**Six-drawer dresser for a nursery**

**Who and why**
- Parents furnishing a baby's room want a low, wide dresser. They change the baby on it now and keep it as a clothes dresser later.
- Toddlers climb on open drawers, so it must be hard to tip over.

**Use**
- Inside each drawer: at least 600 x 370 mm, 120 mm deep; 30 kg of contents.
- Drawers open at least 300 mm, and close themselves quietly.
- The top carries 25 kg.
- Handles stand out 10 mm at most; front corners are rounded.
- It arrives assembled, in white.

**Safety**
- Stability to ASTM F2057: empty and unanchored, it stands with 27 kg on the front of one open drawer.
- Only one drawer opens at a time. The others hold against a 133 N pull and move no more than 5 mm.
- Wall restraints to ASTM F3096 are included, for studs at 16 inch (406 mm) centres.

**Size and surroundings**
- At most 1,850 wide, 550 deep and 1,000 mm high; 110 kg empty.
- At least 120 mm clear beneath the body, for cleaning from the front.
- Bedrooms at 35 to 65% humidity; floors that dip 5 mm along its length.
- Owners will push it along the wall with full drawers.

**Business**
- 500 a year, in batches.
- Factory cost: €750 at most, for a shop price near €1,900.
- We are a mid-sized furniture factory: spraying, turning, veneering, steam bending, CNC routing, edge banding, upholstery and general joinery. Suppliers offer fittings, glass, metal pressings, castings, plastic mouldings and textiles.

## Design

**What the brief loads**

I take a drawer as 6.4 kg empty, so a full one is 36.4 kg. Half of every drawer hangs on whatever stands between the columns: 6 x 36.4 x 9.81 / 2 = 1.07 kN. With 25 kg on the middle of the top, that becomes 1.3 kN.

The other hard case is tipping. If all six full drawers could open 340 mm, 180 kg of contents would hang about 105 mm in front of the feet: 180 x 9.81 x 0.105 = 185 N m. I estimate that the empty dresser, with one drawer out, holds itself up with 181 N m (100 kg acting 184 mm behind the feet). It would fall with nobody touching it, so the interlock is part of the structure of this design.

**Two columns of three**

| Choice | Alternative | Why it loses |
|---|---|---|
| Two columns of three | One column of six | About 160 mm per drawer, plus 160 mm for the top, rail and floor clearance, is 1,120 mm; the limit is 1,000 |
| | Three columns of two | 3 x (600 + 42) = 1,926 mm before any posts; the limit is 1,850 |
| Foot under the middle | Rails alone | At the front, two 20 mm rails and half the top would sag 535 x 1,499³ / (48 x 12,000 x 241,000) = 13 mm; the drawer gaps are 3 mm |
| 340 mm stroke | Full 450 mm stroke | The margin against a climbing child drops from about 2 to 1.4 |
| Undermount slides with closers | Wooden runners | They don't close themselves |
| Bought interlock | Our own | Tooling for cams and tracks, at 500 dressers a year |

The result is 1,645 mm wide and 895 mm high. The six fronts are 745 x 228 mm.

**A case that hangs drawers between posts**

The front posts are 68 mm square ash, tapering to 32 mm at the floor. The pads of the front levellers begin only 4 mm behind the case front, because every millimetre forward helps against tipping. The rear posts are 18 mm ash boards. Such a thin leg bends easily sideways, so a plywood base panel joins the two almost down to the floor.

The sides are 18 mm plywood, flush with the outside of the posts. That leaves them 50 mm behind the posts' inner faces, and ash bearers fill this depth behind each outer slide. An 18 mm plywood partition carries the inner slides of both columns and hides behind the fronts. A 6 mm back, held in the rear posts and screwed to the rear rails, stops the case from racking.

**The foot in the middle**

The centre foot is an 18 mm ash board that runs up to the partition, so the load goes straight down its grain. Pushing a full dresser along the wall is harder on it. With friction of 0.5, 650 N acts at the floor, 136 mm below the joint: 88 N m. Held only in the 18 mm centre bearer, the foot would press on its mortise with some 28 MPa. A 25 mm cleat below makes the joint 43 mm deep, with its middle 157.5 mm above the floor, and the pressure falls to 650 x 157.5 / (74 x 43² / 6) = 4.5 MPa.

An M6 leveller lets this foot reach 10 mm further down. Its insert slips into an 8 mm hole and is set in epoxy, since anything wedged into an 18 mm board could split it. The four legs have the same leveller: on plain glides, the dresser would rock where the floor dips 5 mm under one corner, or rises in the middle by more than the 1.8 mm that the middle leveller can shorten.

**One drawer at a time**

A track stands at each side of each column; the one in the partition serves both. Each holds a stack of cams and bars. A pin on each side of the drawer turns a forked cam, which lifts the stack 4.5 mm and stays latched. The stack has 5.3 mm of travel, so no other cam on it can turn far enough to release its drawer. The tracks sit in grooves 9 mm deep behind the slides, and cost no drawer width.

**Drawers, fronts and pulls**

The slides want an inside width 42 mm less than the bay: 740.5 - 42 = 698.5 mm. Inside, the box is 416 mm from front to back and 133 mm deep.

The fronts are solid ash, and humidity moves them. Over 5 points of moisture a flat-sawn front would swell about 3 mm and use up its gap. Quarter-sawn, it swells 1.9 mm. Each front is screwed through 8 mm holes in the box, so it can be set 2 mm each way until the gaps are even.

The pull is sunk in a pocket, with a lip 6 mm proud. At 3,000 a year, zinc die casting gives the hollow lip and screw bosses in one piece.

**Where the money goes**

Solid ash goes where there are legs, joints, screws and knocks. Plywood, cheaper and steadier, does the other wide surfaces. Nearly everything is flat routing or planed stock.

| Pieces | Material | Process, and what it asks |
|---|---|---|
| Top, fronts | Ash, 20 and 19 mm | Edge-glued, sanded, routed; round pocket corners, room to swell |
| Front posts | Ash, 68 mm | Planed, routed from two sides; leg curves that a long cutter reaches |
| Rear posts, centre foot, cleat | Ash, 18 and 25 mm | Routed from boards; one outline, relieved mortise corners |
| Sides, partition, base panel, centre bearer | Plywood, 18 mm | Nested on the router; stock thickness |
| Back, dust covers, box bottoms | Plywood, 6 mm | Sawn or routed; play in the grooves |
| Rails, slide bearers | Ash | Planed, grooved, bored in a jig |
| Drawer boxes | Ash, 12 mm | Dovetailed lying flat; rounded sockets |
| Pulls | Zinc, brass-plated | Die cast, tapped, tumbled; draft and thin walls |

The case is painted white and the boxes are varnished, with glued faces masked. The hidden bearers, cleat and dust covers stay bare. We buy slides, clips, the interlock set, straps, levellers, dowels and screws.

**Building it**

1. Glue each side between its posts, with its slide bearers.
2. Join the bottom rails round the centre bearer and dust covers; add partition, top rails, base panel and back.
3. Close the case with both ends, and clamp it square.
4. Screw on the cleat, glue in the foot, then fit the five levellers.
5. Fit the lock tracks, then the slides that cover them.
6. Screw on the top. Its rear screws run in slots, so it can swell. Add the straps.
7. Build the boxes, add fronts and pulls, latch each drawer's two cams by hand and push it in.

**Check against the brief**

| Target | Verdict |
|---|---|
| Drawer inside 600 x 370 x 120 mm | Met: 698 x 416 x 133 between the walls; screw heads take 3 mm at each side and at the front |
| 30 kg in a drawer | Slides met by rating: 36.4 kg with the drawer, of 70 kg a pair; box bottom to be tested |
| Opens 300 mm | Met: 340 |
| Closes itself quietly | To be tested; the closers in the slides draw a drawer in only over the last part of its travel, so I have to ask the buyer whether one left further out may stay open |
| 25 kg on the top | To be tested; the partition supports its middle |
| Handles 10 mm proud at most | Met: 6 |
| Rounded front corners | Met: 35 mm radius on the top, 30 on the posts |
| Assembled, white | Met |
| 27 kg on an open drawer | To be tested: 267 x 0.344 = 92 N m against about 181 |
| One drawer at a time | Missed for a drawer put in with unlatched cams; met for one put in with them latched, as two lifts need 9 mm and the stack has 5.3 |
| Holds 133 N, moves 5 mm at most | To be tested with a drawer open in the other column; I expect about 3 to 4 mm at the pin that holds, and more at the free end |
| Wall restraints | Included; straps 812 mm apart, two stud spacings |
| 1,850 x 550 x 1,000 mm | Met: 1,645 x 496 x 895, over pulls and screw heads |
| 110 kg | About 100 kg, to be weighed |
| 120 mm clear beneath | Met from the front as far as the base panel: 159 at the front rail, 136 under the cleat; the panel itself ends 20 above the floor, which the buyer has yet to agree to; otherwise it must be raised and the rear legs stiffened |
| 35 to 65% humidity | Met, if the top is fitted near mid-range humidity: the fronts swell 1.9 mm in gaps of 3; the top moves 398 x 5 x 0.0027 / 2 = 2.7 mm each way at its rear screws, and the slots allow 3.9 |
| 5 mm floor dip | Met: each of the five levellers extends 10 mm, for a dip under the middle or under a corner; the slim front toes have to be tested with them |
| Pushed along when full | To be tested; 4.5 MPa in the foot's joint |
| €750 | Not costed; slides, interlock and pulls have to be priced before release; plywood panels, bought mechanisms and flat routing serve it |

These weak spots are still open:

- Nothing links the two outer tracks. A drawer is held on both sides while another in its own column is open, but only at the partition while one in the other column is. If its free end then moves more than 5 mm under 133 N, the outer tracks must be linked.
- A drawer put in with unlatched cams won't shut, and stays outside the interlock until it is put in again. The front prong of each fork must give way to a pin coming in, like a door latch, and still hold one going out against 133 N, within the 5 mm; the set's supplier has to work this out, and new moulds for the cams will add to its price.
- A 133 N pull at the top drawer, on top of the child, makes about 192 N m. Against about 181, that tips the dresser unless the wall straps hold it. The buyer must say whether it has to stand this unanchored; if so, it needs ballast at the back, within the 110 kg.
- A child on a full drawer makes about 64 kg. Slides rated 45 kg a pair would be 19 kg short, so these are rated 70 kg a pair. Slides this strong normally open fully, so the supplier has to stop them at 340 mm; they cost more, and have to be tested, stop included, with the child's 27 kg on the full drawer's front edge.

The model that follows still has forks that don't give way. I won't release it until they are replaced.

design.py (build123d, millimetres) builds the pieces and their assembly, and ends with product, the parts list, where each made piece names the folder of its shop programs. Its other words: bodies: what moves as one, the first standing still; joins: how the copies of a body hold; joints: a tree, each at 0 in the pose drawn; stops: copies that meet at the end of a range; followers: pushed along until they touch; springs: their two ends; order: each copy with the way it comes from, and how far; show: about six seconds of the product at work; pushed: stays until it is moved on; carries: the load of its use; yearly: how many are made in a year; spec: the ratings, loads, sizes and flows of such a product. Part 1 of 2:

FILE: design.py
"""Six-drawer double dresser: painted ash case, dovetailed drawers on undermount slides, and an interlock."""
from math import cos, radians, tan

from build123d import *


# Case. Its pieces measure y from the case front and z from the floor.
WIDTH, DEPTH, HEIGHT = 1645, 495, 895
TOP_T, TOP_R, TOP_EASE, OVERHANG = 20, 35, 2, 5
BOARD, PLY = 18, 6  # stock thicknesses
CLEAR = 159  # under the rails and the sides
POST, POST_R = 68, 30
TOE, SHIN, KNEE = (32, 0), (37, 75), (49, 142)  # width and height along a front leg
REAR_POST, REAR_TOE, REAR_SHIN = 90, 50, (59, 80)  # the same along a rear leg
FOOT_Y, FOOT_TOP, FOOT_TOE, FOOT_END = 285, 74, 46, 6
CENTRE_W, CLEAT_W, CLEAT_T = 130, 116, 25  # centre bearer, and the cleat that braces the foot under it
MORTISE_W, MORTISE_L, MORTISE_R = BOARD + 0.1, FOOT_TOP + 0.2, 3  # for the centre foot
CLEAT_SCREWS = [(x, FOOT_Y + y) for x in (-40, 40) for y in (-38, 38)]
NUT_D, NUT_L, NUT_FLANGE, NUT_FLANGE_D = 8, 20, 1.2, 14  # insert that slips into the foot without wedging it: its flange carries, epoxy keeps it
PAD_T, STEM_L = 3, 25  # M6 leveller in that insert: from 1.8 shorter to 10 longer
RAIL_T, BASE_Z = 20, 20
RAIL_W, GROOVE, FIT = 70, 8, 0.2  # rear rails; depth and play of the grooves
BEARER_H, BEARER_L, COVER_NOTCH, COVER_R = 45, 340, POST + 2, 5  # slide bearers; notch of a dust cover
LEVELLER_X, LEVELLER_Y = 22, 13  # far forward under a front leg, against tipping
HALF, CASE_D, CASE_TOP = WIDTH / 2 - OVERHANG, DEPTH - OVERHANG, HEIGHT - TOP_T
OPENING, INSIDE = HALF - POST, HALF - BOARD  # from the middle to a post, and to a side
SIDE_W, SILL = CASE_D - POST - REAR_POST, CLEAR + RAIL_T
SIDE_Y, BACK_Y, COVER_Z = POST + SIDE_W / 2, CASE_D - 2 * PLY, CLEAR + (RAIL_T - PLY) / 2
REAR_RAIL_Y, BASE_Y = BACK_Y - RAIL_W, BACK_Y + PLY - BOARD / 2
CENTRE_Z, CLEAT_Z = SILL - BOARD, SILL - BOARD - CLEAT_T  # undersides of the centre bearer and the cleat

# Drawer fronts and pulls
GAP, FRONT_T, FRONT_EASE = 3, 19, 1.5
FRONT_W, FRONT_H = OPENING - 1.5 * GAP, (CASE_TOP - SILL - 4 * GAP) / 3
FRONT_X, SETBACK = (FRONT_W + GAP) / 2, FRONT_T + GAP
LEVELS = [SILL + GAP + i * (FRONT_H + GAP) for i in range(3)]
PULL_W, PULL_H, PULL_R, RIM, FLANGE = 178, 36, 6, 3.5, 1.5
LIP_H, LIP_OUT, CUP_SLOPE = 12, 6, 12
LIP_Z = PULL_H / 2 - LIP_H
CUP_D, HOOD_H, BOSS_D, WALL, DRAFT, SHUT_OFF, POCKET_R = 14, 13, 8, 2, 1.5, 3, 5
SEAT, POCKET_PLAY, PULL_HOLE = 1.5, 0.7, 5  # the flange laps the pocket by its seat
POCKET_W, POCKET_H = PULL_W - 2 * SEAT, PULL_H - 2 * SEAT
CUP_W, CUP_H = POCKET_W - 2 * POCKET_PLAY, POCKET_H - 2 * POCKET_PLAY
PULL_SCREWS, PULL_TAP, PULL_DRILL = [(x, 11.5) for x in (-64, 64)], 9.5, 12  # M4 at 128 centres (32 mm system)

# Drawer boxes, to the undermount standard: inside width 42 under the bay, bottom recessed 13
BOX_T, BOX_H, BOX_D, BOX_Z, RECESS = 12, 152, 440, 14, 13
BAY, BOX_X = OPENING - BOARD / 2, (OPENING + BOARD / 2) / 2
BOX_INSIDE = BAY - 42
BOX_W = BOX_INSIDE + 2 * BOX_T
NOTCH_W, NOTCH_R = 35, 3  # the standard's rear notch, from the inner face of a side
HOOK_D, HOOK_L, HOOK_IN, HOOK_Z = 6, 10, 7, RECESS + 11  # its hook hole, 7 from that face and 11 above the notch
TAIL_W, TAIL_L, TAIL_T, TAIL_R = 12, 8, 6, 1.5  # half-blind dovetails with round shoulders, routed with the boards lying flat
TAIL_ANGLE, TAIL_PITCH, TAIL_FIT = 14, 24, 0.1
TAIL_ZS = [RECESS + PLY / 2 + i * TAIL_PITCH for i in range(6)]
FRONT_SCREWS = [(x, z) for x in (-280, 280) for z in (54, 144)]
FLOAT_HOLE = 8  # round the 4 mm screws: a front shifts 2 each way, and is clamped when its gaps are even

# Slides and clips, measured from the wall that carries them
SLIDE_L, SLIDE_H, SHEET, STROKE = 450, 50, 1.5, 340
RUNNER_X, RUNNER_W, RUNNER_TOP, HOOK_X = 35, 22, BOX_Z + RECESS, (BAY - BOX_INSIDE) / 2 + HOOK_IN
SLIDE_ROW, SLIDE_YS = 37, [SETBACK + 37 + 32 * i for i in (0, 1, 10)]  # 32 mm system: 37 up, and from 37 behind the front edge
BEARER_Z = SLIDE_H / 2
CLIP_XS, CLIP_Z, CLIP_T, CATCH_Y = (64, 96), BOX_Z + RECESS / 2, 4, 44

# Interlock, a bought set. A track at each side of each column holds a stack of cams and bars; the centre track serves both columns.
# A pin on each side of a drawer turns a forked cam, which lifts the stack and stays latched on its flat until the pin comes back.
# The stack has room for one lift, so the other cams can't turn, and their forks hold their drawers shut
PIN_D, PIN_L, SPIGOT_D, SPIGOT_L, PIN_Z = 8, 7.5, 6, BOX_T - 0.5, 100
PIN_FLANGE_D, PIN_FLANGE_T, PIN_SEAT_D = 16, 1.5, 17  # the box side is clamped between the pin's sunk flange and a screw head as wide
PIN_BACK, PIN_REACH, PIN_PLAY = 10, 16, 1.5  # a shut drawer's pin from its cam's axis, along y and z; its play in the fork
HUB_R, CAM_TURN, LIFT, BAR_TRAVEL = 5, 80, 4.5, 5.3
HEEL_R, LOBE_EASE = 0.5, 0.3  # corner of a cam's heel; chamfer that leads its lobe past the edge of the track's slot
FORK_T, FORK_GAP, FORK_L, FORK_BACK = 7, 0.5, 27, PIN_BACK + PIN_D / 2 + FIT + 6
# A stop behind each fork keeps its cam from reversing: a drawer shuts only with its pins in the forks
CAM_BACK, STOP_REACH, STOP_H = 4, 12.5, 10  # the cam's play behind 0, which leaves the shut place to the slides; the stop's far end from the axis
STOP_Y = FORK_BACK / cos(radians(CAM_BACK)) + STOP_REACH * tan(radians(CAM_BACK))
BAR_W, BAR_T, BAR_PLAY, PLUNGER_L, SPRING_D, SPRING_SEAT = 20, 5, 0.4, 40, 4.8, 20
TRACK_W, TRACK_T, TRACK_FLANGE, TRACK_SHEET = 24, 9, 14, 2
WINDOW, WINDOW_R = (-33, 13), 10  # in the partition, under and over a cam's axis
LOCK_Y, SPRING_L = FRONT_T + BOX_D / 2 - PIN_BACK, SPRING_SEAT + BAR_TRAVEL
TRACK_YS = (LOCK_Y - TRACK_W / 2 - FIT, LOCK_Y + TRACK_W / 2 + TRACK_FLANGE + FIT)  # its groove
TRACK_SCREW_Y = LOCK_Y + (TRACK_W + TRACK_FLANGE) / 2
HANGING, STANDING = ([z + PIN_Z + s * PIN_REACH for z in LEVELS] for s in (1, -1))  # cams left and right of a drawer
TRACKS = {  # each track's place, the way it faces, and its cams
    "left": (-OPENING - TRACK_T / 2, 1, HANGING),
    "right": (OPENING + TRACK_T / 2, -1, STANDING),
    "centre": ((TRACK_T - BOARD) / 2, -1, sorted(HANGING + STANDING)),
}

# Dowels and screws
DOWEL_D, DOWEL_L = 8, 35
SHALLOW, EVEN, DEEP = 12, 18, 24  # a dowel goes 12 into a face and 24 into an end, or 18 into each piece
SIDE_ZS = [CLEAR + 58 + 200 * i for i in range(4)]
BEARER_YS = [SIDE_Y - 112, SIDE_Y + 112]
SILL_YS, TOP_RAIL_YS = [18, 50], [SETBACK + 11, POST - 11]
REAR_RAIL_YS, BASE_ZS = [REAR_RAIL_Y + 17, BACK_Y - 17], [56, 120]
LOW_Z, HIGH_Z = CLEAR + RAIL_T / 2, CASE_TOP - RAIL_T / 2
FRONT_LINE, REAR_LINE = (SETBACK + POST) / 2, BACK_Y - RAIL_W / 2
TOP_XS, SLOT_L, SLOT_W = [-660, -220, 220, 660], 12, 5
BACK_SCREWS = [(x, z) for x in (-720, -150, 150, 720) for z in (LOW_Z, HIGH_Z)]
STRAP_XS, STRAP_W, STRAP_T, WASHER_T = [-406, 406], 25, 1.5, 1  # on wall studs at 16 inch centres
PILOT = {3: 2, 3.5: 2.5, 3.9: 2.8, 4: 2.8, 4.2: 3, 4.8: 3.5}
CLEARANCE, WALL_CLEARANCE, BACK_SINK, CLEAT_SINK = 4.5, 5.5, 6, 8

X, Y, Z = Vector(1, 0, 0), Vector(0, 1, 0), Vector(0, 0, 1)
CUT = Mode.SUBTRACT


def block(xs, ys, zs, mode=Mode.ADD):
    """A board, rebate or groove between two values on each axis."""
    with Locations(tuple(sum(span) / 2 for span in (xs, ys, zs))):
        Box(*(abs(b - a) for a, b in (xs, ys, zs)), mode=mode)


def bore(points, out, d, depth, sink=None):
    """Holes in a face that looks along out."""
    with Locations(*[Plane(p, z_dir=out) for p in points]):
        if sink:
            CounterSinkHole(d / 2, sink / 2, depth, counter_sink_angle=90)
        else:
            Hole(d / 2, depth)


def handed(part, hand):
    """Pieces are drawn for the left (hand 1), and mirrored for the right (hand -1)."""
    return part if hand > 0 else mirror(part, Plane.YZ)


def mortise():
    """For the centre foot, with relieved corners."""
    with BuildSketch(Plane.XY.offset(CENTRE_Z)) as outline:
        with Locations((0, FOOT_Y)):
            Rectangle(MORTISE_W, MORTISE_L)
            with GridLocations(MORTISE_W - 2 * MORTISE_R, MORTISE_L, 2, 2):
                Circle(MORTISE_R)
    return outline.sketch


def leg_line():
    """The inner edge of a front leg: a taper that curves into the rails."""
    with BuildLine() as line:
        taper = Line(TOE, SHIN)
        sweep = TangentArc(SHIN, KNEE, tangent=taper % 1)
        TangentArc(KNEE, (POST, CLEAR), tangent=sweep % 1)
    return line.wire()


def rear_leg_line():
    """The hollow front edge of a rear leg."""
    with BuildLine() as line:
        ThreePointArc(*[(CASE_D - width, z) for width, z in ((REAR_TOE, FOOT_END), REAR_SHIN, (REAR_POST, CLEAR))])
    return line.edge()


def socket(plane):
    """A dovetail socket with a round end, as the cutter leaves it; it narrows along the plane's normal."""
    with BuildPart() as dovetail:
        with BuildSketch(plane):
            SlotCenterToCenter(2 * TAIL_T, TAIL_W)
        extrude(amount=TAIL_L, taper=TAIL_ANGLE)
    return dovetail.part


def make_top():
    with BuildPart() as top:  # edge-glued boards, drawn as one
        with BuildSketch():
            with Locations((0, -OVERHANG)):
                outline = Rectangle(WIDTH, DEPTH, align=(Align.CENTER, Align.MIN))
            fillet(outline.vertices().group_by(Axis.Y)[0], TOP_R)
        extrude(amount=TOP_T)
        fillet(top.edges().filter_by(Plane.XY), TOP_EASE)
        bore([(x, y, 0) for x in TOP_XS for y in (FRONT_LINE, REAR_LINE)], -Z, PILOT[4.2], 15)
    return top.part


def front_post(hand):
    leg = leg_line()
    with BuildPart() as post:
        block((0, POST), (0, POST), (FOOT_END, CASE_TOP))
        fillet(post.edges().filter_by(Axis.Z).group_by(Axis.X)[0].sort_by(Axis.Y)[0], POST_R)
        for face in (Plane.XZ, Plane.YZ):
            with BuildSketch(face):
                with BuildLine():
                    add(leg)
                    Polyline((POST, CLEAR), (POST, 0), TOE)
                make_face()
            extrude(amount=POST, both=True, mode=CUT)
        bore([(BOARD / 2, POST, z) for z in SIDE_ZS], Y, DOWEL_D, EVEN)
        bore([(POST, y, LOW_Z) for y in SILL_YS] + [(POST, y, HIGH_Z) for y in TOP_RAIL_YS], X, DOWEL_D, EVEN)
        bore([(POST, SLIDE_YS[0], z + SLIDE_ROW) for z in LEVELS], X, PILOT[3.9], 16)
        bore([(LEVELLER_X, LEVELLER_Y, FOOT_END)], -Z, NUT_D, STEM_L + 3)
    return handed(post.part, hand)


def make_front_post_left():
    return front_post(1)


def make_front_post_right():
    return front_post(-1)


def rear_post(hand):
    front, leg = CASE_D - REAR_POST, rear_leg_line()
    with BuildPart() as post:
        with BuildSketch(Plane.YZ):
            with BuildLine():
                add(leg)
                Polyline(leg @ 0, (CASE_D, FOOT_END), (CASE_D, CASE_TOP), (front, CASE_TOP), leg @ 1)
            make_face()
        extrude(amount=BOARD, dir=X)
        with BuildSketch(Plane.YZ.offset(BOARD)):  # groove for the back, stopped above the leg
            with Locations((BACK_Y + (PLY - FIT) / 2, CASE_TOP)):
                SlotCenterToCenter(2 * (CASE_TOP - CLEAR), PLY + FIT, rotation=90)
        extrude(amount=-GROOVE, mode=CUT)
        bore([(BOARD / 2, front, z) for z in SIDE_ZS], -Y, DOWEL_D, EVEN)
        bore([(BOARD, y, z) for y in REAR_RAIL_YS for z in (LOW_Z, HIGH_Z)], X, DOWEL_D, SHALLOW)
        bore([(BOARD, BASE_Y, z) for z in BASE_ZS], X, DOWEL_D, SHALLOW)
        bore([(BOARD / 2, CASE_D - REAR_TOE / 2, FOOT_END)], -Z, NUT_D, STEM_L + 3)
    return handed(post.part, hand)


def make_rear_post_left():
    return rear_post(1)


def make_rear_post_right():
    return rear_post(-1)


def make_side():
    with BuildPart() as side:  # the same both ways round; its ash veneer isn't drawn
        block((0, BOARD), (-SIDE_W / 2, SIDE_W / 2), (CLEAR, CASE_TOP))
        for s in (-1, 1):
            bore([(BOARD / 2, s * SIDE_W / 2, z) for z in SIDE_ZS], s * Y, DOWEL_D, EVEN)
        bore([(BOARD, y - SIDE_Y, z + BEARER_Z) for y in BEARER_YS for z in LEVELS], X, DOWEL_D, SHALLOW)
    return side.part


def make_slide_bearer():
    face = POST - BOARD
    with BuildPart() as bearer:  # turned over for the right side, so it has two rows of pilots
        block((0, face), (POST, POST + BEARER_L), (-BEARER_H / 2, BEARER_H / 2))
        block((face - TRACK_T, face), TRACK_YS, (-BEARER_H, BEARER_H), CUT)
        bore([(0, y, 0) for y in BEARER_YS], -X, DOWEL_D, DEEP)
        bore([(face, y, s * (SLIDE_ROW - BEARER_Z)) for y in SLIDE_YS[1:] for s in (-1, 1)], X, PILOT[3.9], 16)
        bore([(face - TRACK_T, TRACK_SCREW_Y, 0)], X, PILOT[3.5], 9)
    return bearer.part


def make_partition():
    floor = TRACK_T - BOARD / 2
    with BuildPart() as partition:
        block((-BOARD / 2, BOARD / 2), (SETBACK, BACK_Y), (SILL, CASE_TOP - RAIL_T))
        block((-BOARD / 2, floor), TRACK_YS, (0, HEIGHT), CUT)
        with BuildSketch(Plane.YZ):  # windows for the cams of the right column
            with Locations(*[(sum(TRACK_YS) / 2, z + sum(WINDOW) / 2) for z in HANGING]):
                RectangleRounded(TRACK_YS[1] - TRACK_YS[0], WINDOW[1] - WINDOW[0], WINDOW_R)
        extrude(amount=BOARD, both=True, mode=CUT)
        bore([(-BOARD / 2, y, z + SLIDE_ROW) for y in SLIDE_YS for z in LEVELS], -X, CLEARANCE, BOARD)
        bore([(floor, TRACK_SCREW_Y, z + BEARER_Z) for z in LEVELS], -X, PILOT[3.5], BOARD)
        for z, out in ((SILL, -Z), (CASE_TOP - RAIL_T, Z)):
            bore([(0, y, z) for y in (FRONT_LINE, REAR_LINE)], out, DOWEL_D, DEEP)
    return partition.part


def rail(half, ys, z, dowel_ys, depth):
    """A long rail with two dowel holes in each end."""
    block((-half, half), ys, (z - RAIL_T / 2, z + RAIL_T / 2))
    for s in (-1, 1):
        bore([(s * half, y, z) for y in dowel_ys], s * X, DOWEL_D, depth)


def make_bottom_front_rail():
    with BuildPart() as part:
        rail(OPENING, (0, POST), LOW_Z, SILL_YS, EVEN)
        fillet(part.edges().group_by(Axis.Y)[0], FRONT_EASE)  # eased like the fronts, which leaves a seam at each post
        block((-OPENING, OPENING), (POST - GROOVE, POST), (COVER_Z, COVER_Z + PLY + FIT), CUT)
        bore([(0, FRONT_LINE, SILL)], Z, DOWEL_D, SHALLOW)
    return part.part


def make_bottom_rear_rail():
    with BuildPart() as part:
        rail(INSIDE, (REAR_RAIL_Y, BACK_Y), LOW_Z, REAR_RAIL_YS, DEEP)
        block((-INSIDE, INSIDE), (REAR_RAIL_Y, REAR_RAIL_Y + GROOVE), (COVER_Z, COVER_Z + PLY + FIT), CUT)
        bore([(0, REAR_LINE, SILL)], Z, DOWEL_D, SHALLOW)
        bore([(x, BACK_Y, z) for x, z in BACK_SCREWS if z == LOW_Z], Y, PILOT[3], 16)
        bore([(x, BACK_Y, LOW_Z) for x in STRAP_XS], Y, PILOT[4.8], 42)
    return part.part


def make_top_front_rail():
    with BuildPart() as part:  # behind the drawer fronts
        rail(OPENING, (SETBACK, POST), HIGH_Z, TOP_RAIL_YS, EVEN)
        bore([(0, FRONT_LINE, CASE_TOP - RAIL_T)], -Z, DOWEL_D, SHALLOW)
        bore([(x, FRONT_LINE, CASE_TOP) for x in TOP_XS], Z, CLEARANCE, RAIL_T)
    return part.part


def make_top_rear_rail():
    with BuildPart() as part:  # its slots let the top swell and shrink
        rail(INSIDE, (REAR_RAIL_Y, BACK_Y), HIGH_Z, REAR_RAIL_YS, DEEP)
        with BuildSketch(Plane.XY.offset(CASE_TOP)):
            with Locations(*[(x, REAR_LINE) for x in TOP_XS]):
                SlotOverall(SLOT_L, SLOT_W, rotation=90)
        extrude(amount=-RAIL_T, mode=CUT)
        bore([(0, REAR_LINE, CASE_TOP - RAIL_T)], -Z, DOWEL_D, SHALLOW)
        bore([(x, BACK_Y, z) for x, z in BACK_SCREWS if z == HIGH_Z], Y, PILOT[3], 16)
        bore([(x, BACK_Y, HIGH_Z) for x in STRAP_XS], Y, PILOT[4.2], 28)
    return part.part


def make_centre_bearer():
    half, outline = CENTRE_W / 2, mortise()
    with BuildPart() as bearer:  # stub tenons sit in the grooves of the bottom rails
        block((-half, half), (POST, REAR_RAIL_Y), (CENTRE_Z, SILL))
        block((-half, half), (POST - GROOVE + 0.5, REAR_RAIL_Y + GROOVE - 0.5), (COVER_Z, COVER_Z + PLY))
        for s in (-1, 1):
            block((s * half, s * (half - GROOVE)), (0, CASE_D), (COVER_Z, COVER_Z + PLY + FIT), CUT)
        extrude(outline, BOARD, mode=CUT)
        bore([(x, y, CENTRE_Z) for x, y in CLEAT_SCREWS], -Z, PILOT[4], BOARD)
    return bearer.part


def make_foot_cleat():
    outline = mortise()
    with BuildPart() as cleat:  # its grain runs from side to side, so that a push on the foot bears on end grain
        block((-CENTRE_W / 2, CENTRE_W / 2), (FOOT_Y - CLEAT_W / 2, FOOT_Y + CLEAT_W / 2), (CLEAT_Z, CENTRE_Z))
        extrude(outline, -CLEAT_T, mode=CUT)
        bore([(x, y, CLEAT_Z) for x, y in CLEAT_SCREWS], -Z, CLEARANCE, CLEAT_T, sink=CLEAT_SINK)
    return cleat.part


def make_dust_cover():
    with BuildPart() as cover:  # notched round the front post
        block((CENTRE_W / 2 - GROOVE + 1, INSIDE - 1), (POST - GROOVE + 1, REAR_RAIL_Y + GROOVE - 1), (-PLY / 2, PLY / 2))
        with BuildSketch():
            with Locations((HALF, 0)):
                RectangleRounded(2 * COVER_NOTCH, 2 * COVER_NOTCH, COVER_R)
        extrude(amount=PLY, both=True, mode=CUT)
    return cover.part


def make_back():
    with BuildPart() as back:
        block((-INSIDE - GROOVE + 1, INSIDE + GROOVE - 1), (0, PLY), (CLEAR, CASE_TOP))
        bore([(x, PLY, z) for x, z in BACK_SCREWS], Y, 3.2, PLY, sink=BACK_SINK)
        bore([(x, PLY, HIGH_Z) for x in STRAP_XS], Y, CLEARANCE, PLY)
        bore([(x, PLY, LOW_Z) for x in STRAP_XS], Y, WALL_CLEARANCE, PLY)
    return back.part


def make_base_panel():
    with BuildPart() as panel:  # a solid ash board between the rear legs
        block((-INSIDE, INSIDE), (-BOARD / 2, BOARD / 2), (BASE_Z, CLEAR))
        for s in (-1, 1):
            bore([(s * INSIDE, 0, z) for z in BASE_ZS], s * X, DOWEL_D, DEEP)
    return panel.part

def make_centre_foot():
    with BuildPart() as foot:
        with BuildSketch(Plane.YZ):
            Polygon((-FOOT_TOE / 2, FOOT_END), (FOOT_TOE / 2, FOOT_END), (FOOT_TOP / 2, CLEAT_Z), (-FOOT_TOP / 2, CLEAT_Z), align=None)
        extrude(amount=BOARD / 2, both=True)
        block((-BOARD / 2, BOARD / 2), (-FOOT_TOP / 2, FOOT_TOP / 2), (CLEAT_Z, SILL))  # through cleat and bearer, up to the partition
        bore([(0, 0, FOOT_END)], -Z, NUT_D, STEM_L + 3)
    return foot.part

def make_drawer_front():
    with BuildPart() as front:  # edge-glued from quarter-sawn strips, which swell least; drawn as one
        block((-FRONT_W / 2, FRONT_W / 2), (0, FRONT_T), (0, FRONT_H))
        fillet(front.edges().group_by(Axis.Y)[0], FRONT_EASE)
        with BuildSketch(Plane.XZ):
            with Locations((0, FRONT_H / 2)):
                RectangleRounded(POCKET_W, POCKET_H, POCKET_R)
        extrude(amount=-CUP_D, mode=CUT)
        bore([(x, FRONT_T, FRONT_H / 2 + z) for x, z in PULL_SCREWS], Y, PULL_HOLE, FRONT_T)
        bore([(x, FRONT_T, z) for x, z in FRONT_SCREWS], Y, PILOT[4], 14)
    return front.part


def pull_mouth():
    """The dished hollow under the lip of the pull."""
    w, h = PULL_W - 2 * RIM, PULL_H - 2 * RIM
    with BuildPart() as mouth:
        with BuildSketch(Plane.XZ.offset(FLANGE)):
            RectangleRounded(w, h, 4)
        with BuildSketch(Plane.XZ.offset(WALL - CUP_D)):
            with Locations((0, CUP_SLOPE / 2)):
                RectangleRounded(w - 2 * CUP_SLOPE, h - CUP_SLOPE, 1.5)
        loft()
        split(bisect_by=Plane((0, -LIP_OUT, LIP_Z), z_dir=Z.rotate(Axis.X, -SHUT_OFF)), keep=Keep.BOTTOM)
    return mouth.part


def pull_window():
    """The finger room behind the lip, open to the back of the pull."""
    with BuildPart() as window:
        with BuildSketch(Plane.XZ.offset(-CUP_D)):
            with Locations((0, (CUP_H - HOOD_H) / 2)):
                RectangleRounded(CUP_W - 2 * WALL, HOOD_H - 2 * WALL, POCKET_R - WALL)
        extrude(amount=CUP_D + LIP_OUT, taper=DRAFT)
        split(bisect_by=Plane((0, WALL - LIP_OUT, LIP_Z), z_dir=(0, LIP_H, FLANGE - LIP_OUT)))
        fillet(window.faces().sort_by(Axis.Y)[0].edges(), 0.5)
        with BuildSketch(Plane.XZ.offset(-CUP_D)):  # leaves the screw bosses, tied to the roof
            with Locations(*[(x, z + BOSS_D / 2) for x, z in PULL_SCREWS]):
                SlotCenterToCenter(BOSS_D, BOSS_D, rotation=90)
        extrude(amount=CUP_D + LIP_OUT, taper=-DRAFT, mode=CUT)
    return window.part


def make_pull(tapped=True):
    mouth, window = pull_mouth(), pull_window()
    with BuildPart() as pull:
        with BuildSketch(Plane.XZ):  # flange, with the lip leaning out from it
            RectangleRounded(PULL_W, PULL_H, PULL_R)
        extrude(amount=LIP_OUT, taper=DRAFT)
        with BuildSketch(Plane.YZ):
            under = LIP_Z - (LIP_OUT - FLANGE) * tan(radians(SHUT_OFF))
            Polygon((0, -PULL_H / 2), (0, PULL_H / 2), (-FLANGE, PULL_H / 2), (-LIP_OUT, LIP_Z), (-FLANGE, under), (-FLANGE, -PULL_H / 2), align=None)
        extrude(amount=PULL_W, both=True, mode=Mode.INTERSECT)
        with BuildSketch(Plane.XZ):  # hood round the finger room
            with Locations((0, (CUP_H - HOOD_H) / 2)):
                RectangleRounded(CUP_W, HOOD_H, POCKET_R)
        extrude(amount=-CUP_D, taper=DRAFT)
        fillet(pull.faces().filter_by(Plane.XZ).sort_by(Axis.Y)[-2].inner_wires()[0].edges(), 0.5)
        with BuildSketch(Plane.XZ):  # the back of the dish
            RectangleRounded(CUP_W, CUP_H, POCKET_R)
        with BuildSketch(Plane.XZ.offset(-CUP_D)):
            with Locations((0, CUP_SLOPE / 2 - 0.5)):
                RectangleRounded(CUP_W - 2 * CUP_SLOPE, CUP_H - CUP_SLOPE, 3)
        loft()
        add([mouth, window], mode=CUT)
        if tapped:
            bore([(x, CUP_D, z) for x, z in PULL_SCREWS], Y, 4, PULL_TAP)
            bore([(x, CUP_D, z) for x, z in PULL_SCREWS], Y, 3.3, PULL_DRILL)
    return pull.part


def make_box_side():
    shoulder, tip = BOX_D / 2 - BOX_T, (TAIL_W - TAIL_FIT) / 2
    end, neck = shoulder + TAIL_L, tip - TAIL_L * tan(radians(TAIL_ANGLE))
    with BuildPart() as side:
        with BuildSketch(Plane.YZ) as outline:
            Rectangle(2 * shoulder, BOX_H, align=(Align.CENTER, Align.MIN))
            with Locations(*[(0, z) for z in TAIL_ZS]):
                Polygon((shoulder, -neck), (end, -tip), (end, tip), (shoulder, neck), align=None)
            mirror(about=Plane.YZ)
            fillet([v for v in outline.vertices() if abs(v.X) < end - 1 and 1 < v.Y < BOX_H - 1], TAIL_R)
        extrude(amount=TAIL_T)
        block((TAIL_T, BOX_T), (-shoulder, shoulder), (0, BOX_H))
        block((BOX_T / 2, BOX_T), (-BOX_D, BOX_D), (RECESS, RECESS + PLY + FIT), CUT)
        bore([(0, 0, PIN_Z - BOX_Z)], -X, SPIGOT_D, BOX_T)
        bore([(0, 0, PIN_Z - BOX_Z)], -X, PIN_SEAT_D, PIN_FLANGE_T)
    return side.part


def box_end():
    """Box front and back alike: sockets for the tails, and a groove for the bottom."""
    sockets = [socket(Plane((s * BOX_W / 2, BOX_T - TAIL_L, z), x_dir=X, z_dir=Y)) for s in (-1, 1) for z in TAIL_ZS]
    block((-BOX_W / 2, BOX_W / 2), (0, BOX_T), (0, BOX_H))
    add(sockets, mode=CUT)
    fillet([e for e in edges().group_by(Axis.Y)[-1] if abs(e.center().X) < BOX_W / 2 - 1 and 1 < e.center().Z < BOX_H - 1], TAIL_R)
    block((-BOX_W, BOX_W), (BOX_T / 2, BOX_T), (RECESS, RECESS + PLY + FIT), CUT)


def box_front(hand):
    shift = BOX_X - FRONT_X  # the drawer front laps over the partition
    with BuildPart() as front:
        box_end()
        bore([(x + shift, BOX_T, z - BOX_Z) for x, z in FRONT_SCREWS], Y, FLOAT_HOLE, BOX_T)
        bore([(x + shift, BOX_T, FRONT_H / 2 + z - BOX_Z) for x, z in PULL_SCREWS], Y, FLOAT_HOLE, BOX_T)
        bore([(s * (BAY / 2 - x), BOX_T, CLIP_Z - BOX_Z) for s in (-1, 1) for x in CLIP_XS], Y, PILOT[3.5], BOX_T)
    return handed(front.part, hand)


def make_box_front_left():
    return box_front(1)


def make_box_front_right():
    return box_front(-1)


def make_box_back():
    with BuildPart() as back:  # notched over the runners, and drilled for their hooks
        box_end()
        with BuildSketch(Plane.XZ):
            with Locations(*[(s * (BOX_INSIDE - NOTCH_W) / 2, 0) for s in (-1, 1)]):
                RectangleRounded(NOTCH_W, 2 * RECESS, NOTCH_R)
        extrude(amount=-BOX_T, mode=CUT)
        bore([(s * (BOX_INSIDE / 2 - HOOK_IN), 0, HOOK_Z) for s in (-1, 1)], -Y, HOOK_D, HOOK_L)
    return back.part


def make_box_bottom():
    with BuildPart() as bottom:
        Box(BOX_W - BOX_T - 1, BOX_D - BOX_T - 1, PLY)
    return bottom.part


def make_lock_track(name):
    x, hand, cams = TRACKS[name]
    roof, back = cams[-1] + HUB_R + PLUNGER_L + BAR_TRAVEL, -TRACK_T / 2
    wide, thick, zs = (BAR_W + BAR_PLAY) / 2, (BAR_T + BAR_PLAY) / 2, (LEVELS[0] + 10, roof + 10)
    with BuildPart() as track:  # an extrusion with a screw flange; its riveted end plugs and back stops are drawn as one with it
        block((back, -back), (-TRACK_W / 2, TRACK_W / 2), zs)
        block((back, back + TRACK_SHEET), (0, TRACK_W / 2 + TRACK_FLANGE), zs)
        for z in cams:  # back stops, each a foot and a lug; those of the right column's centre cams reach through the partition's windows
            way, edge = -1 if z in HANGING else 1, TRACK_W / 2 + TRACK_FLANGE
            out, wall = (-1, BOARD + back) if name == "centre" and z in HANGING else (1, -back)
            span = (z + way * (STOP_REACH - STOP_H), z + way * STOP_REACH)
            block((out * back, out * wall), (wide, edge), span)
            block((out * wall, out * (wall + FORK_GAP + FORK_T)), (STOP_Y, edge), span)
        block((-thick, thick), (-wide, wide), (cams[0] - HUB_R, roof), CUT)
        with BuildSketch(Plane.YZ):  # the cams' hubs rise and fall in these slots
            with Locations(*[(0, z + BAR_TRAVEL / 2) for z in cams]):
                SlotCenterToCenter(BAR_TRAVEL, 2 * HUB_R + FIT, rotation=90)
            with Locations(*[(0, z + BAR_TRAVEL) for z in cams]):  # square tops: a cam goes in heel up, before the bar above it
                Rectangle(2 * HUB_R + FIT, HUB_R + 2 * FIT, align=(Align.CENTER, Align.MIN))
        extrude(amount=TRACK_T, both=True, mode=CUT)
        bore([(back + TRACK_SHEET, TRACK_SCREW_Y - LOCK_Y, z + BEARER_Z) for z in LEVELS], X, 4, TRACK_SHEET)
    return handed(track.part, hand)


def make_lock_cam(hand, neck=0):
    """Its fork hangs down on the left of a drawer and stands up on the right; with a neck it reaches through the partition."""
    wall, front, rear = TRACK_T / 2 + neck, PIN_BACK - PIN_D / 2 - PIN_PLAY, PIN_BACK + PIN_D / 2 + FIT
    flat = Y.rotate(Axis.Z, -CAM_TURN) * (HUB_R + LIFT)  # the middle of the flat that it latches on
    corner = Vector(flat.X - (HUB_R - flat.Y) * flat.Y / flat.X, HUB_R)
    back, down = (Y.rotate(Axis.Z, turn - CAM_TURN) * HUB_R for turn in (90, 180))  # as they point when it is latched
    fork = [(-6, -6), (0, FORK_L), (front, FORK_L), (front, 4), (rear, 4), (rear, 19), (rear + 5.5, FORK_L), (rear + 9, FORK_L - 3), (FORK_BACK, 18), (FORK_BACK, -2)]
    with BuildPart() as cam:
        with BuildSketch(Plane.YZ) as lobe:
            Polygon(*[(-hand * p.X, p.Y) for p in (Y * HUB_R, corner, flat * 2 - corner, Y * -HUB_R)], align=None)
            fillet([v for v in lobe.vertices() if abs(v.X) > HUB_R], 1)
        extrude(amount=BAR_T / 2, both=True)
        chamfer(cam.edges().filter_by(Plane.YZ), LOBE_EASE)
        with BuildSketch(Plane.YZ) as heel:  # keeps the latched cam behind the track's wall, and lands on the bar under it to end the turn
            Polygon(*[(-hand * p.X, p.Y) for p in (Vector(), back, back + down, down)], align=None)
            fillet(heel.vertices().sort_by_distance((0, 0, 0))[-1], HEEL_R)
        extrude(amount=BAR_T / 2, both=True)
        with BuildSketch(Plane.YZ.offset(FIT - TRACK_T / 2)):
            Circle(HUB_R)
        extrude(amount=TRACK_T / 2 - FIT + wall + FORK_GAP)
        with BuildSketch(Plane.YZ.offset(wall + FORK_GAP)) as prongs:  # the rear prong flares, to catch the returning pin
            Polygon(*[(y, -hand * z) for y, z in fork], align=None)
            fillet(prongs.vertices(), 1)
        extrude(amount=FORK_T, dir=X)
    return handed(cam.part, hand)


def make_lock_bar(pitch):
    with BuildPart() as bar:  # stands on one cam's hub and carries the next
        block((-BAR_T / 2, BAR_T / 2), (-BAR_W / 2, BAR_W / 2), (HUB_R, pitch - HUB_R))
    return bar.part


def make_lock_plunger():
    top, half = HUB_R + PLUNGER_L, SPRING_D / 2 + FIT
    with BuildPart() as plunger:  # tops the stack, and seats its spring
        block((-BAR_T / 2, BAR_T / 2), (-BAR_W / 2, BAR_W / 2), (HUB_R, top))
        block((-BAR_T, BAR_T), (-half, half), (top - SPRING_SEAT, top), CUT)
    return plunger.part


def make_slide_rail(hand):
    ys = (SETBACK, SETBACK + SLIDE_L)
    with BuildPart() as fixed:  # its middle member, rollers, stops and closer aren't drawn
        block((0, SHEET), ys, (0, SLIDE_H))
        block((0, RUNNER_X + 1), ys, (0, SHEET))
        block((RUNNER_X - 1, RUNNER_X + 1), ys, (0, 12))
        block((RUNNER_X - 7, RUNNER_X + 7), ys, (9, 12))
        bore([(SHEET, y, SLIDE_ROW) for y in SLIDE_YS], X, CLEARANCE, SHEET)
    return handed(fixed.part, hand)


def make_slide_runner(hand):
    front, rear = FRONT_T + BOX_T, FRONT_T + BOX_D
    xs, ys = (RUNNER_X - RUNNER_W / 2, RUNNER_X + RUNNER_W / 2), (front, rear + 6)
    with BuildPart() as runner:
        block(xs, ys, (6, RUNNER_TOP))
        block((RUNNER_X - 7.2, RUNNER_X + 7.2), ys, (8.8, 12.2), CUT)
        block((RUNNER_X - 1.2, RUNNER_X + 1.2), ys, (0, 9), CUT)
        block((RUNNER_X - 8, RUNNER_X + 8), ys, (14, RUNNER_TOP - 2), CUT)
        block((xs[1] - 1, xs[1]), (CATCH_Y, CATCH_Y + 8), (BOX_Z, RUNNER_TOP - 1), CUT)  # notch for the clip
        block(xs, (rear + 1, rear + 6), (RUNNER_TOP, BOX_Z + HOOK_Z + 5))
        with BuildSketch(Plane.XZ.offset(-rear - 1)):  # hook
            with Locations((HOOK_X, BOX_Z + HOOK_Z)):
                Circle((HOOK_D - FIT) / 2)
        extrude(amount=HOOK_L - 1)
    return handed(runner.part, hand)


def make_clip(hand):
    x, y = RUNNER_X + RUNNER_W / 2 + FIT, FRONT_T + BOX_T
    with BuildPart() as clip:  # foot, spring arm with a barb, and release lever; its height wheel isn't drawn
        block((x, CLIP_XS[1] + 8), (y, y + CLIP_T), (CLIP_Z - 6, CLIP_Z + 6))
        with BuildSketch(Plane.XY.offset(CLIP_Z)):
            barb, tip = CATCH_Y + 0.1, CATCH_Y + 24
            Polygon((x, y), (x + 1.5, y), (x + 1.5, tip - 2), (x + 9, tip - 2), (x + 9, tip), (x, tip), (x, barb + 6), (x - 1, barb + 1), (x - 1, barb), (x, barb), align=None)
        extrude(amount=4.5, both=True)
        bore([(x, y + CLIP_T, CLIP_Z) for x in CLIP_XS], Y, 3.8, CLIP_T)
    return handed(clip.part, hand)


def make_strap():
    """Long enough to be screwed to a stud while the dresser stands off the wall; then pulled tight from above, through its buckle."""
    with BuildPart() as strap:  # as delivered, its wall screw holds the free end to the bottom rail
        block((-STRAP_W / 2, STRAP_W / 2), (0, STRAP_T), (CLEAR, CASE_TOP))
        block((-STRAP_W / 2 - 3, STRAP_W / 2 + 3), (0, 5), (HIGH_Z - 60, HIGH_Z - 20))  # ladder buckle
        bore([(0, STRAP_T, z) for z in (HIGH_Z, LOW_Z)], Y, WALL_CLEARANCE, STRAP_T)
    return strap.part


def turned(*points):
    """A standard part, from its half section."""
    with BuildPart() as part:
        with BuildSketch(Plane.XZ):
            Polygon(*points, align=None)
        revolve(axis=Axis.Z)
    return part.part


def make_wood_screw(d, length):
    return turned((0, 0), (0, -length), (d / 2, 1.2 * d - length), (d / 2, -d / 2), (d, 0))


def make_pan_screw(d, length, point=0.8):
    tip = [(0.1 * d, -length), (d / 2, point * d - length)] if point else [(d / 2, -length)]
    head = 0.95 * d if point else d
    return turned((0, -length), *tip, (d / 2, 0), (head, 0), (head, 0.45 * d), (0.6 * d, 0.8 * d), (0, 0.8 * d))


def make_dowel():
    r = (DOWEL_D - 0.1) / 2  # its flutes are drawn as room for the glue
    return turned((0, 0), (r - 1, 0), (r, 1), (r, DOWEL_L - 1), (r - 1, DOWEL_L), (0, DOWEL_L))


def make_washer_head_screw(point, length=25, head=13):
    return turned((0, -length), (2, point - length), (2, 0), (head / 2, 0), (head / 2, 1), (4, 1.5), (2.5, 3), (0, 3))


def make_nut():
    with BuildPart() as nut:
        with BuildSketch():
            RegularPolygon(3.5, 6, major_radius=False)
            Circle(2, mode=CUT)
        extrude(amount=3.2)
    return nut.part


def make_washer():
    return turned((2.65, 0), (5, 0), (5, WASHER_T), (2.65, WASHER_T))


def make_lock_pin():
    r, spigot, flange = PIN_D / 2, (SPIGOT_D - 0.1) / 2, PIN_FLANGE_D / 2  # its flange and tapped spigot stand in the box side
    return turned((0, 3), (2, 3), (2, -SPIGOT_L), (spigot, -SPIGOT_L), (spigot, -PIN_FLANGE_T), (flange, -PIN_FLANGE_T), (flange, 0),
                  (r, 0), (r, PIN_L - 0.3), (r - 0.3, PIN_L), (0, PIN_L))


def make_lock_spring():
    r = SPRING_D / 2  # wire 0.5, free length 34: 5 N as fitted, 7 N on a latched cam
    return turned((r - 0.5, 0), (r, 0), (r, SPRING_L), (r - 0.5, SPRING_L))


def make_leveller_nut():
    r, flange = (NUT_D - FIT) / 2, NUT_FLANGE_D / 2  # the knurl that keys it in the epoxy isn't drawn
    return turned((3, -NUT_FLANGE), (flange, -NUT_FLANGE), (flange, 0), (r, 0), (r, NUT_L), (3, NUT_L))


def make_leveller():
    return turned((0, 0), (BOARD / 2, 0), (BOARD / 2, PAD_T), (3, PAD_T), (3, PAD_T + STEM_L), (0, PAD_T + STEM_L))


def at(point, out):
    """The place of a screw, washer or pin whose axis points along out."""
    return Plane(point, z_dir=out).location


HANDS, ENDS = (1, -1), ((1, 1, "left"), (2, -1, "right"))
DRAWERS = [(hand, z) for hand in HANDS for z in LEVELS]  # 1 to 3 up the left column, 4 to 6 up the right
FRONTS = [Pos(-hand * FRONT_X, 0, z) for hand, z in DRAWERS]
BOXES = [Pos(-hand * BOX_X, FRONT_T, z + BOX_Z) for hand, z in DRAWERS]
BOX_SIDES = [box * Pos(0, BOX_D / 2) * Rot(Z=turn) * Pos(-BOX_W / 2, 0) for box in BOXES for turn in (0, 180)]
WALLS = {s: [Pos(-hand * BOX_X - s * BAY / 2, 0, z) for hand, z in DRAWERS] for s in HANDS}
OUTER_WALLS = [(s, Pos(-s * OPENING, 0, z)) for s, z in DRAWERS]
LOCKS = {name: Pos(x, LOCK_Y) for name, (x, s, cams) in TRACKS.items()}
SLIDE_BOLTS = [(y, z + SLIDE_ROW) for z in LEVELS for y in SLIDE_YS]  # through the partition and the rails on both its faces
TOP_SCREWS = [(x, y, CASE_TOP - RAIL_T) for x in TOP_XS for y in (FRONT_LINE, REAR_LINE)]
STRAP_SCREWS, WALL_SCREWS = ([(x, BACK_Y + PLY + STRAP_T, z) for x in STRAP_XS] for z in (HIGH_Z, LOW_Z))
LEVELLERS = {  # the piece that each one stands under, and its place
    "Centre foot-1": (0, FOOT_Y),
    **{f"Front post {side}-1": (-s * (HALF - LEVELLER_X), LEVELLER_Y) for n, s, side in ENDS},
    **{f"Rear post {side}-1": (-s * (HALF - BOARD / 2), CASE_D - REAR_TOE / 2) for n, s, side in ENDS},
}

# Dowelled joints: the piece that takes the dowels first, the piece that goes onto them, the way they point, their depth, their places
DOWELLED = []
for n, s, side in ENDS:
    front, rear, x = f"Front post {side}-1", f"Rear post {side}-1", -s * (HALF - BOARD / 2)
    DOWELLED += [
        *[(f"Side-{n}", f"Slide bearer-{3 * n - 2 + i}", s * X, SHALLOW, [(-s * INSIDE, y, z + BEARER_Z) for y in BEARER_YS]) for i, z in enumerate(LEVELS)],
        (f"Side-{n}", front, -Y, EVEN, [(x, POST, z) for z in SIDE_ZS]),
        (f"Side-{n}", rear, Y, EVEN, [(x, POST + SIDE_W, z) for z in SIDE_ZS]),
        ("Bottom front rail-1", front, -s * X, EVEN, [(-s * OPENING, y, LOW_Z) for y in SILL_YS]),
        ("Top front rail-1", front, -s * X, EVEN, [(-s * OPENING, y, HIGH_Z) for y in TOP_RAIL_YS]),
        ("Bottom rear rail-1", rear, -s * X, DEEP, [(-s * INSIDE, y, LOW_Z) for y in REAR_RAIL_YS]),
        ("Top rear rail-1", rear, -s * X, DEEP, [(-s * INSIDE, y, HIGH_Z) for y in REAR_RAIL_YS]),
        ("Base panel-1", rear, -s * X, DEEP, [(-s * INSIDE, BASE_Y, z) for z in BASE_ZS]),
    ]
for end, y in (("front", FRONT_LINE), ("rear", REAR_LINE)):
    DOWELLED += [
        (f"Bottom {end} rail-1", "Partition-1", Z, SHALLOW, [(0, y, SILL)]),
        ("Partition-1", f"Top {end} rail-1", Z, DEEP, [(0, y, CASE_TOP - RAIL_T)]),
    ]

DOWELS = [(a, b, way, Vector(p) - way * (depth - 0.5)) for a, b, way, depth, points in DOWELLED for p in points]

if __name__ == "__main__":
    side, bearer, cover = make_side(), make_slide_bearer(), make_dust_cover()
    front, pull = make_drawer_front(), make_pull()
    box_side, box_back, box_bottom = make_box_side(), make_box_back(), make_box_bottom()
    box_fronts = {1: make_box_front_left(), -1: make_box_front_right()}
    rails, runners, clips = ({s: make(s) for s in HANDS} for make in (make_slide_rail, make_slide_runner, make_clip))

    left_cam, right_cam, centre_cam = make_lock_cam(1), make_lock_cam(-1), make_lock_cam(1, BOARD - TRACK_T)
    side_bar, centre_bar, spacer = (make_lock_bar(z - z0) for z0, z in (HANGING[:2], (HANGING[0], STANDING[1]), (STANDING[0], HANGING[0])))
    plunger, spring, pin, pin_screw = make_lock_plunger(), make_lock_spring(), make_lock_pin(), make_washer_head_screw(0, 12, PIN_FLANGE_D)
    front_screw, pull_screw = make_washer_head_screw(point=5), make_washer_head_screw(point=0)
    back_screw, cleat_screw = make_wood_screw(3, 20), make_wood_screw(4, 40)
    case_screw, wall_screw, slide_screw = make_pan_screw(4.2, 35), make_pan_screw(4.8, 50), make_pan_screw(3.9, 16)
    track_screw, clip_screw, bolt = make_pan_screw(3.5, 9.5), make_pan_screw(3.5, 13), make_pan_screw(4, 25, point=0)
    washer, nut, dowel, strap = make_washer(), make_nut(), make_dowel(), make_strap()
    leveller_nut, leveller = make_leveller_nut(), make_leveller()
    assembly = Compound(children=[
        Location((0, 0, CASE_TOP)) * make_top(),  # Top-1
        Location((-HALF, 0, 0)) * make_front_post_left(),  # Front post left-1
        Location((HALF, 0, 0)) * make_front_post_right(),  # Front post right-1
        Location((-HALF, 0, 0)) * make_rear_post_left(),  # Rear post left-1
        Location((HALF, 0, 0)) * make_rear_post_right(),  # Rear post right-1
        Location((-HALF, SIDE_Y, 0)) * side,  # Side-1
        Location((HALF, SIDE_Y, 0), (0, 0, 180)) * side,  # Side-2
        *[Location((-s * INSIDE, 0, z + BEARER_Z), (0, 90 - 90 * s, 0)) * bearer for s, z in DRAWERS],  # Slide bearer
        Location() * make_partition(),  # Partition-1
        Location() * make_bottom_front_rail(),  # Bottom front rail-1
        Location() * make_bottom_rear_rail(),  # Bottom rear rail-1
        Location() * make_top_front_rail(),  # Top front rail-1
        Location() * make_top_rear_rail(),  # Top rear rail-1
        Location() * make_centre_bearer(),  # Centre bearer-1
        *[Location((0, 0, COVER_Z + PLY / 2), (0, turn, 0)) * cover for turn in (180, 0)],  # Dust cover
        Location((0, BACK_Y, 0)) * make_back(),  # Back-1
        Location((0, BASE_Y, 0)) * make_base_panel(),  # Base panel-1
        Location((0, FOOT_Y, 0)) * make_centre_foot(),  # Centre foot-1
        Location() * make_foot_cleat(),  # Foot cleat-1
        *[at((x, y, CLEAT_Z), -Z) * cleat_screw for x, y in CLEAT_SCREWS],  # Cleat screw
        *[Pos(x, y, FOOT_END) * leveller_nut for x, y in LEVELLERS.values()],  # Leveller nut
        *[Pos(x, y) * leveller for x, y in LEVELLERS.values()],  # Leveller
        *[at(start, way) * dowel for a, b, way, start in DOWELS],  # Dowel
        *[at((x, BACK_Y + PLY, z), Y) * back_screw for x, z in BACK_SCREWS],  # Back screw
        *[Pos(x, BACK_Y + PLY) * strap for x in STRAP_XS],  # Wall strap
        *[at(p, out) * washer for points, out in ((TOP_SCREWS, -Z), (STRAP_SCREWS + WALL_SCREWS, Y)) for p in points],  # Washer
        *[at(p, out) * Pos(0, 0, WASHER_T) * case_screw for points, out in ((TOP_SCREWS, -Z), (STRAP_SCREWS, Y)) for p in points],  # Case screw
        *[at(p, Y) * Pos(0, 0, WASHER_T) * wall_screw for p in WALL_SCREWS],  # Wall screw
        LOCKS["left"] * make_lock_track("left"),  # Lock track left-1
        LOCKS["right"] * make_lock_track("right"),  # Lock track right-1
        LOCKS["centre"] * make_lock_track("centre"),  # Centre lock track-1
        *[LOCKS["left"] * Pos(0, 0, z) * left_cam for z in HANGING],  # Lock cam left
        *[LOCKS[name] * Pos(0, 0, z) * right_cam for name in ("centre", "right") for z in STANDING],  # Lock cam right
        *[LOCKS["centre"] * Pos(0, 0, z) * centre_cam for z in HANGING],  # Centre lock cam
        *[LOCKS[name] * Pos(0, 0, z) * side_bar for name in ("left", "right") for z in TRACKS[name][2][:2]],  # Side lock bar
        *[LOCKS["centre"] * Pos(0, 0, z) * centre_bar for z in HANGING[:2]],  # Centre lock bar
        *[LOCKS["centre"] * Pos(0, 0, z) * spacer for z in STANDING],  # Lock spacer
        *[Pos(x, LOCK_Y, cams[-1]) * plunger for x, s, cams in TRACKS.values()],  # Lock plunger
        *[Pos(x, LOCK_Y, cams[-1] + HUB_R + PLUNGER_L - SPRING_SEAT) * spring for x, s, cams in TRACKS.values()],  # Lock spring
        *[at((x + s * (TRACK_SHEET - TRACK_T / 2), TRACK_SCREW_Y, z + BEARER_Z), s * X) * track_screw for x, s, cams in TRACKS.values() for z in LEVELS],  # Track screw
        *[wall * rails[1] for wall in WALLS[1]],  # Slide rail left
        *[wall * rails[-1] for wall in WALLS[-1]],  # Slide rail right
        *[wall * runners[1] for wall in WALLS[1]],  # Slide runner left
        *[wall * runners[-1] for wall in WALLS[-1]],  # Slide runner right
        *[wall * at((s * SHEET, y, SLIDE_ROW), s * X) * slide_screw for s, wall in OUTER_WALLS for y in SLIDE_YS],  # Slide screw
        *[at((-BOARD / 2 - SHEET, y, z), -X) * bolt for y, z in SLIDE_BOLTS],  # Slide bolt
        *[at((BOARD / 2 + SHEET, y, z), X) * nut for y, z in SLIDE_BOLTS],  # Slide nut
        *[place * front for place in FRONTS],  # Drawer front
        *[place * Pos(0, 0, FRONT_H / 2) * pull for place in FRONTS],  # Pull
        *[place * at((x, FRONT_T + BOX_T, FRONT_H / 2 + z), Y) * pull_screw for place in FRONTS for x, z in PULL_SCREWS],  # Pull screw
        *[place * at((x, FRONT_T + BOX_T, z), Y) * front_screw for place in FRONTS for x, z in FRONT_SCREWS],  # Front screw
        *[box * box_fronts[1] for box in BOXES[:3]],  # Box front left
        *[box * box_fronts[-1] for box in BOXES[3:]],  # Box front right
        *[box * Pos(0, BOX_D) * Rot(Z=180) * box_back for box in BOXES],  # Box back
        *[place * box_side for place in BOX_SIDES],  # Box side
        *[box * Pos(0, BOX_D / 2, RECESS + PLY / 2) * box_bottom for box in BOXES],  # Box bottom
        *[place * at((0, 0, PIN_Z - BOX_Z), -X) * pin for place in BOX_SIDES],  # Lock pin
        *[place * at((BOX_T, 0, PIN_Z - BOX_Z), X) * pin_screw for place in BOX_SIDES],  # Pin screw
        *[wall * clips[1] for wall in WALLS[1]],  # Clip left
        *[wall * clips[-1] for wall in WALLS[-1]],  # Clip right
        *[WALLS[s][i] * at((s * x, FRONT_T + BOX_T + CLIP_T, CLIP_Z), Y) * clip_screw for i in range(6) for s in HANDS for x in CLIP_XS],  # Clip screw
    ])


def copies(name, count, lot=1):
    """The names in one lot of copies: copies("Pull screw", 2, 3) are the two of drawer 3."""
    return [f"{name}-{(lot - 1) * count + i + 1}" for i in range(count)]


def put(names, way, travel=40):
    return {"put": [names] if isinstance(names, str) else names, "from": tuple(way), "travel": travel}


def put_dowels(into, way):
    """The dowels that point one way, out of the pieces whose names begin with into."""
    return put([f"Dowel-{n}" for n, (piece, mate, out, start) in enumerate(DOWELS, 1) if piece.startswith(into) and out == way], way)


def box_front_name(n):
    return f"Box front left-{n}" if n <= 3 else f"Box front right-{n - 3}"


def drawer_steps(n):
    sides, pins, pin_screws = (copies(name, 2, n) for name in ("Box side", "Lock pin", "Pin screw"))
    return [
        {"put": [box_front_name(n)]}, put([f"Clip left-{n}", f"Clip right-{n}"], Y), put(copies("Clip screw", 4, n), Y),
        put(f"Box bottom-{n}", Y), put(f"Box back-{n}", Y), put(sides[0], -X), put(sides[1], X),
        put(pins[0], -X), put(pin_screws[0], X), put(pins[1], X), put(pin_screws[1], -X),
        put(f"Drawer front-{n}", -Y), put(copies("Front screw", 4, n), Y), put(f"Pull-{n}", -Y), put(copies("Pull screw", 2, n), Y),
    ]


def body_of(copy):
    return copy.lower().replace("-", " ")


def lock_joints(name):
    """Each cam turns on the bar under it, and each bar slides in the track."""
    x, s, zs = TRACKS[name]
    joints, under = [], "case"
    for z, (pin, cam, bar) in zip(zs, STACKS[name]):
        joints += [
            {"name": body_of(cam), "type": "hinge", "on": under, "moves": body_of(cam), "at": [x, LOCK_Y, z], "axis": [-1 if z in HANGING else 1, 0, 0], "range": [-CAM_BACK, CAM_TURN]},
            {"name": body_of(bar), "type": "slide", "on": "case", "moves": body_of(bar), "at": [x, LOCK_Y, z + 2 * HUB_R], "axis": [0, 0, 1], "range": [0, BAR_TRAVEL]},
        ]
        under = body_of(bar)
    return joints


def end_steps(n, s, side):
    return [
        {"put": [f"Side-{n}"]}, put_dowels(f"Side-{n}", s * X), put(copies("Slide bearer", 3, n), s * X),
        put_dowels(f"Side-{n}", -Y), put(f"Front post {side}-1", -Y), put_dowels(f"Side-{n}", Y), put(f"Rear post {side}-1", Y),
    ]


WHITE = "#e4e2e0 paint"
NUMBERS = range(1, 7)
CAMS = {n: (f"Lock cam left-{n}" if n <= 3 else f"Centre lock cam-{n - 3}", f"Lock cam right-{n}") for n in NUMBERS}
STACKS = {  # from the bottom up: a drawer's pin, the cam that it turns, and the bar that stands on that cam
    name: [(copies("Lock pin", 2, n)[side], CAMS[n][side], bar) for (n, side), bar in zip(pins, bars)] for name, pins, bars in (
        ("left", [(1, 0), (2, 0), (3, 0)], ["Side lock bar-1", "Side lock bar-2", "Lock plunger-1"]),
        ("right", [(4, 1), (5, 1), (6, 1)], ["Side lock bar-3", "Side lock bar-4", "Lock plunger-2"]),
        ("centre", [(1, 1), (4, 0), (2, 1), (5, 0), (3, 1), (6, 0)],
         ["Lock spacer-1", "Centre lock bar-1", "Lock spacer-2", "Centre lock bar-2", "Lock spacer-3", "Lock plunger-3"]))
}
STATIONS = [station for stack in STACKS.values() for station in stack]
TRACK_NAMES = dict(zip(TRACKS, ("Lock track left-1", "Lock track right-1", "Centre lock track-1")))
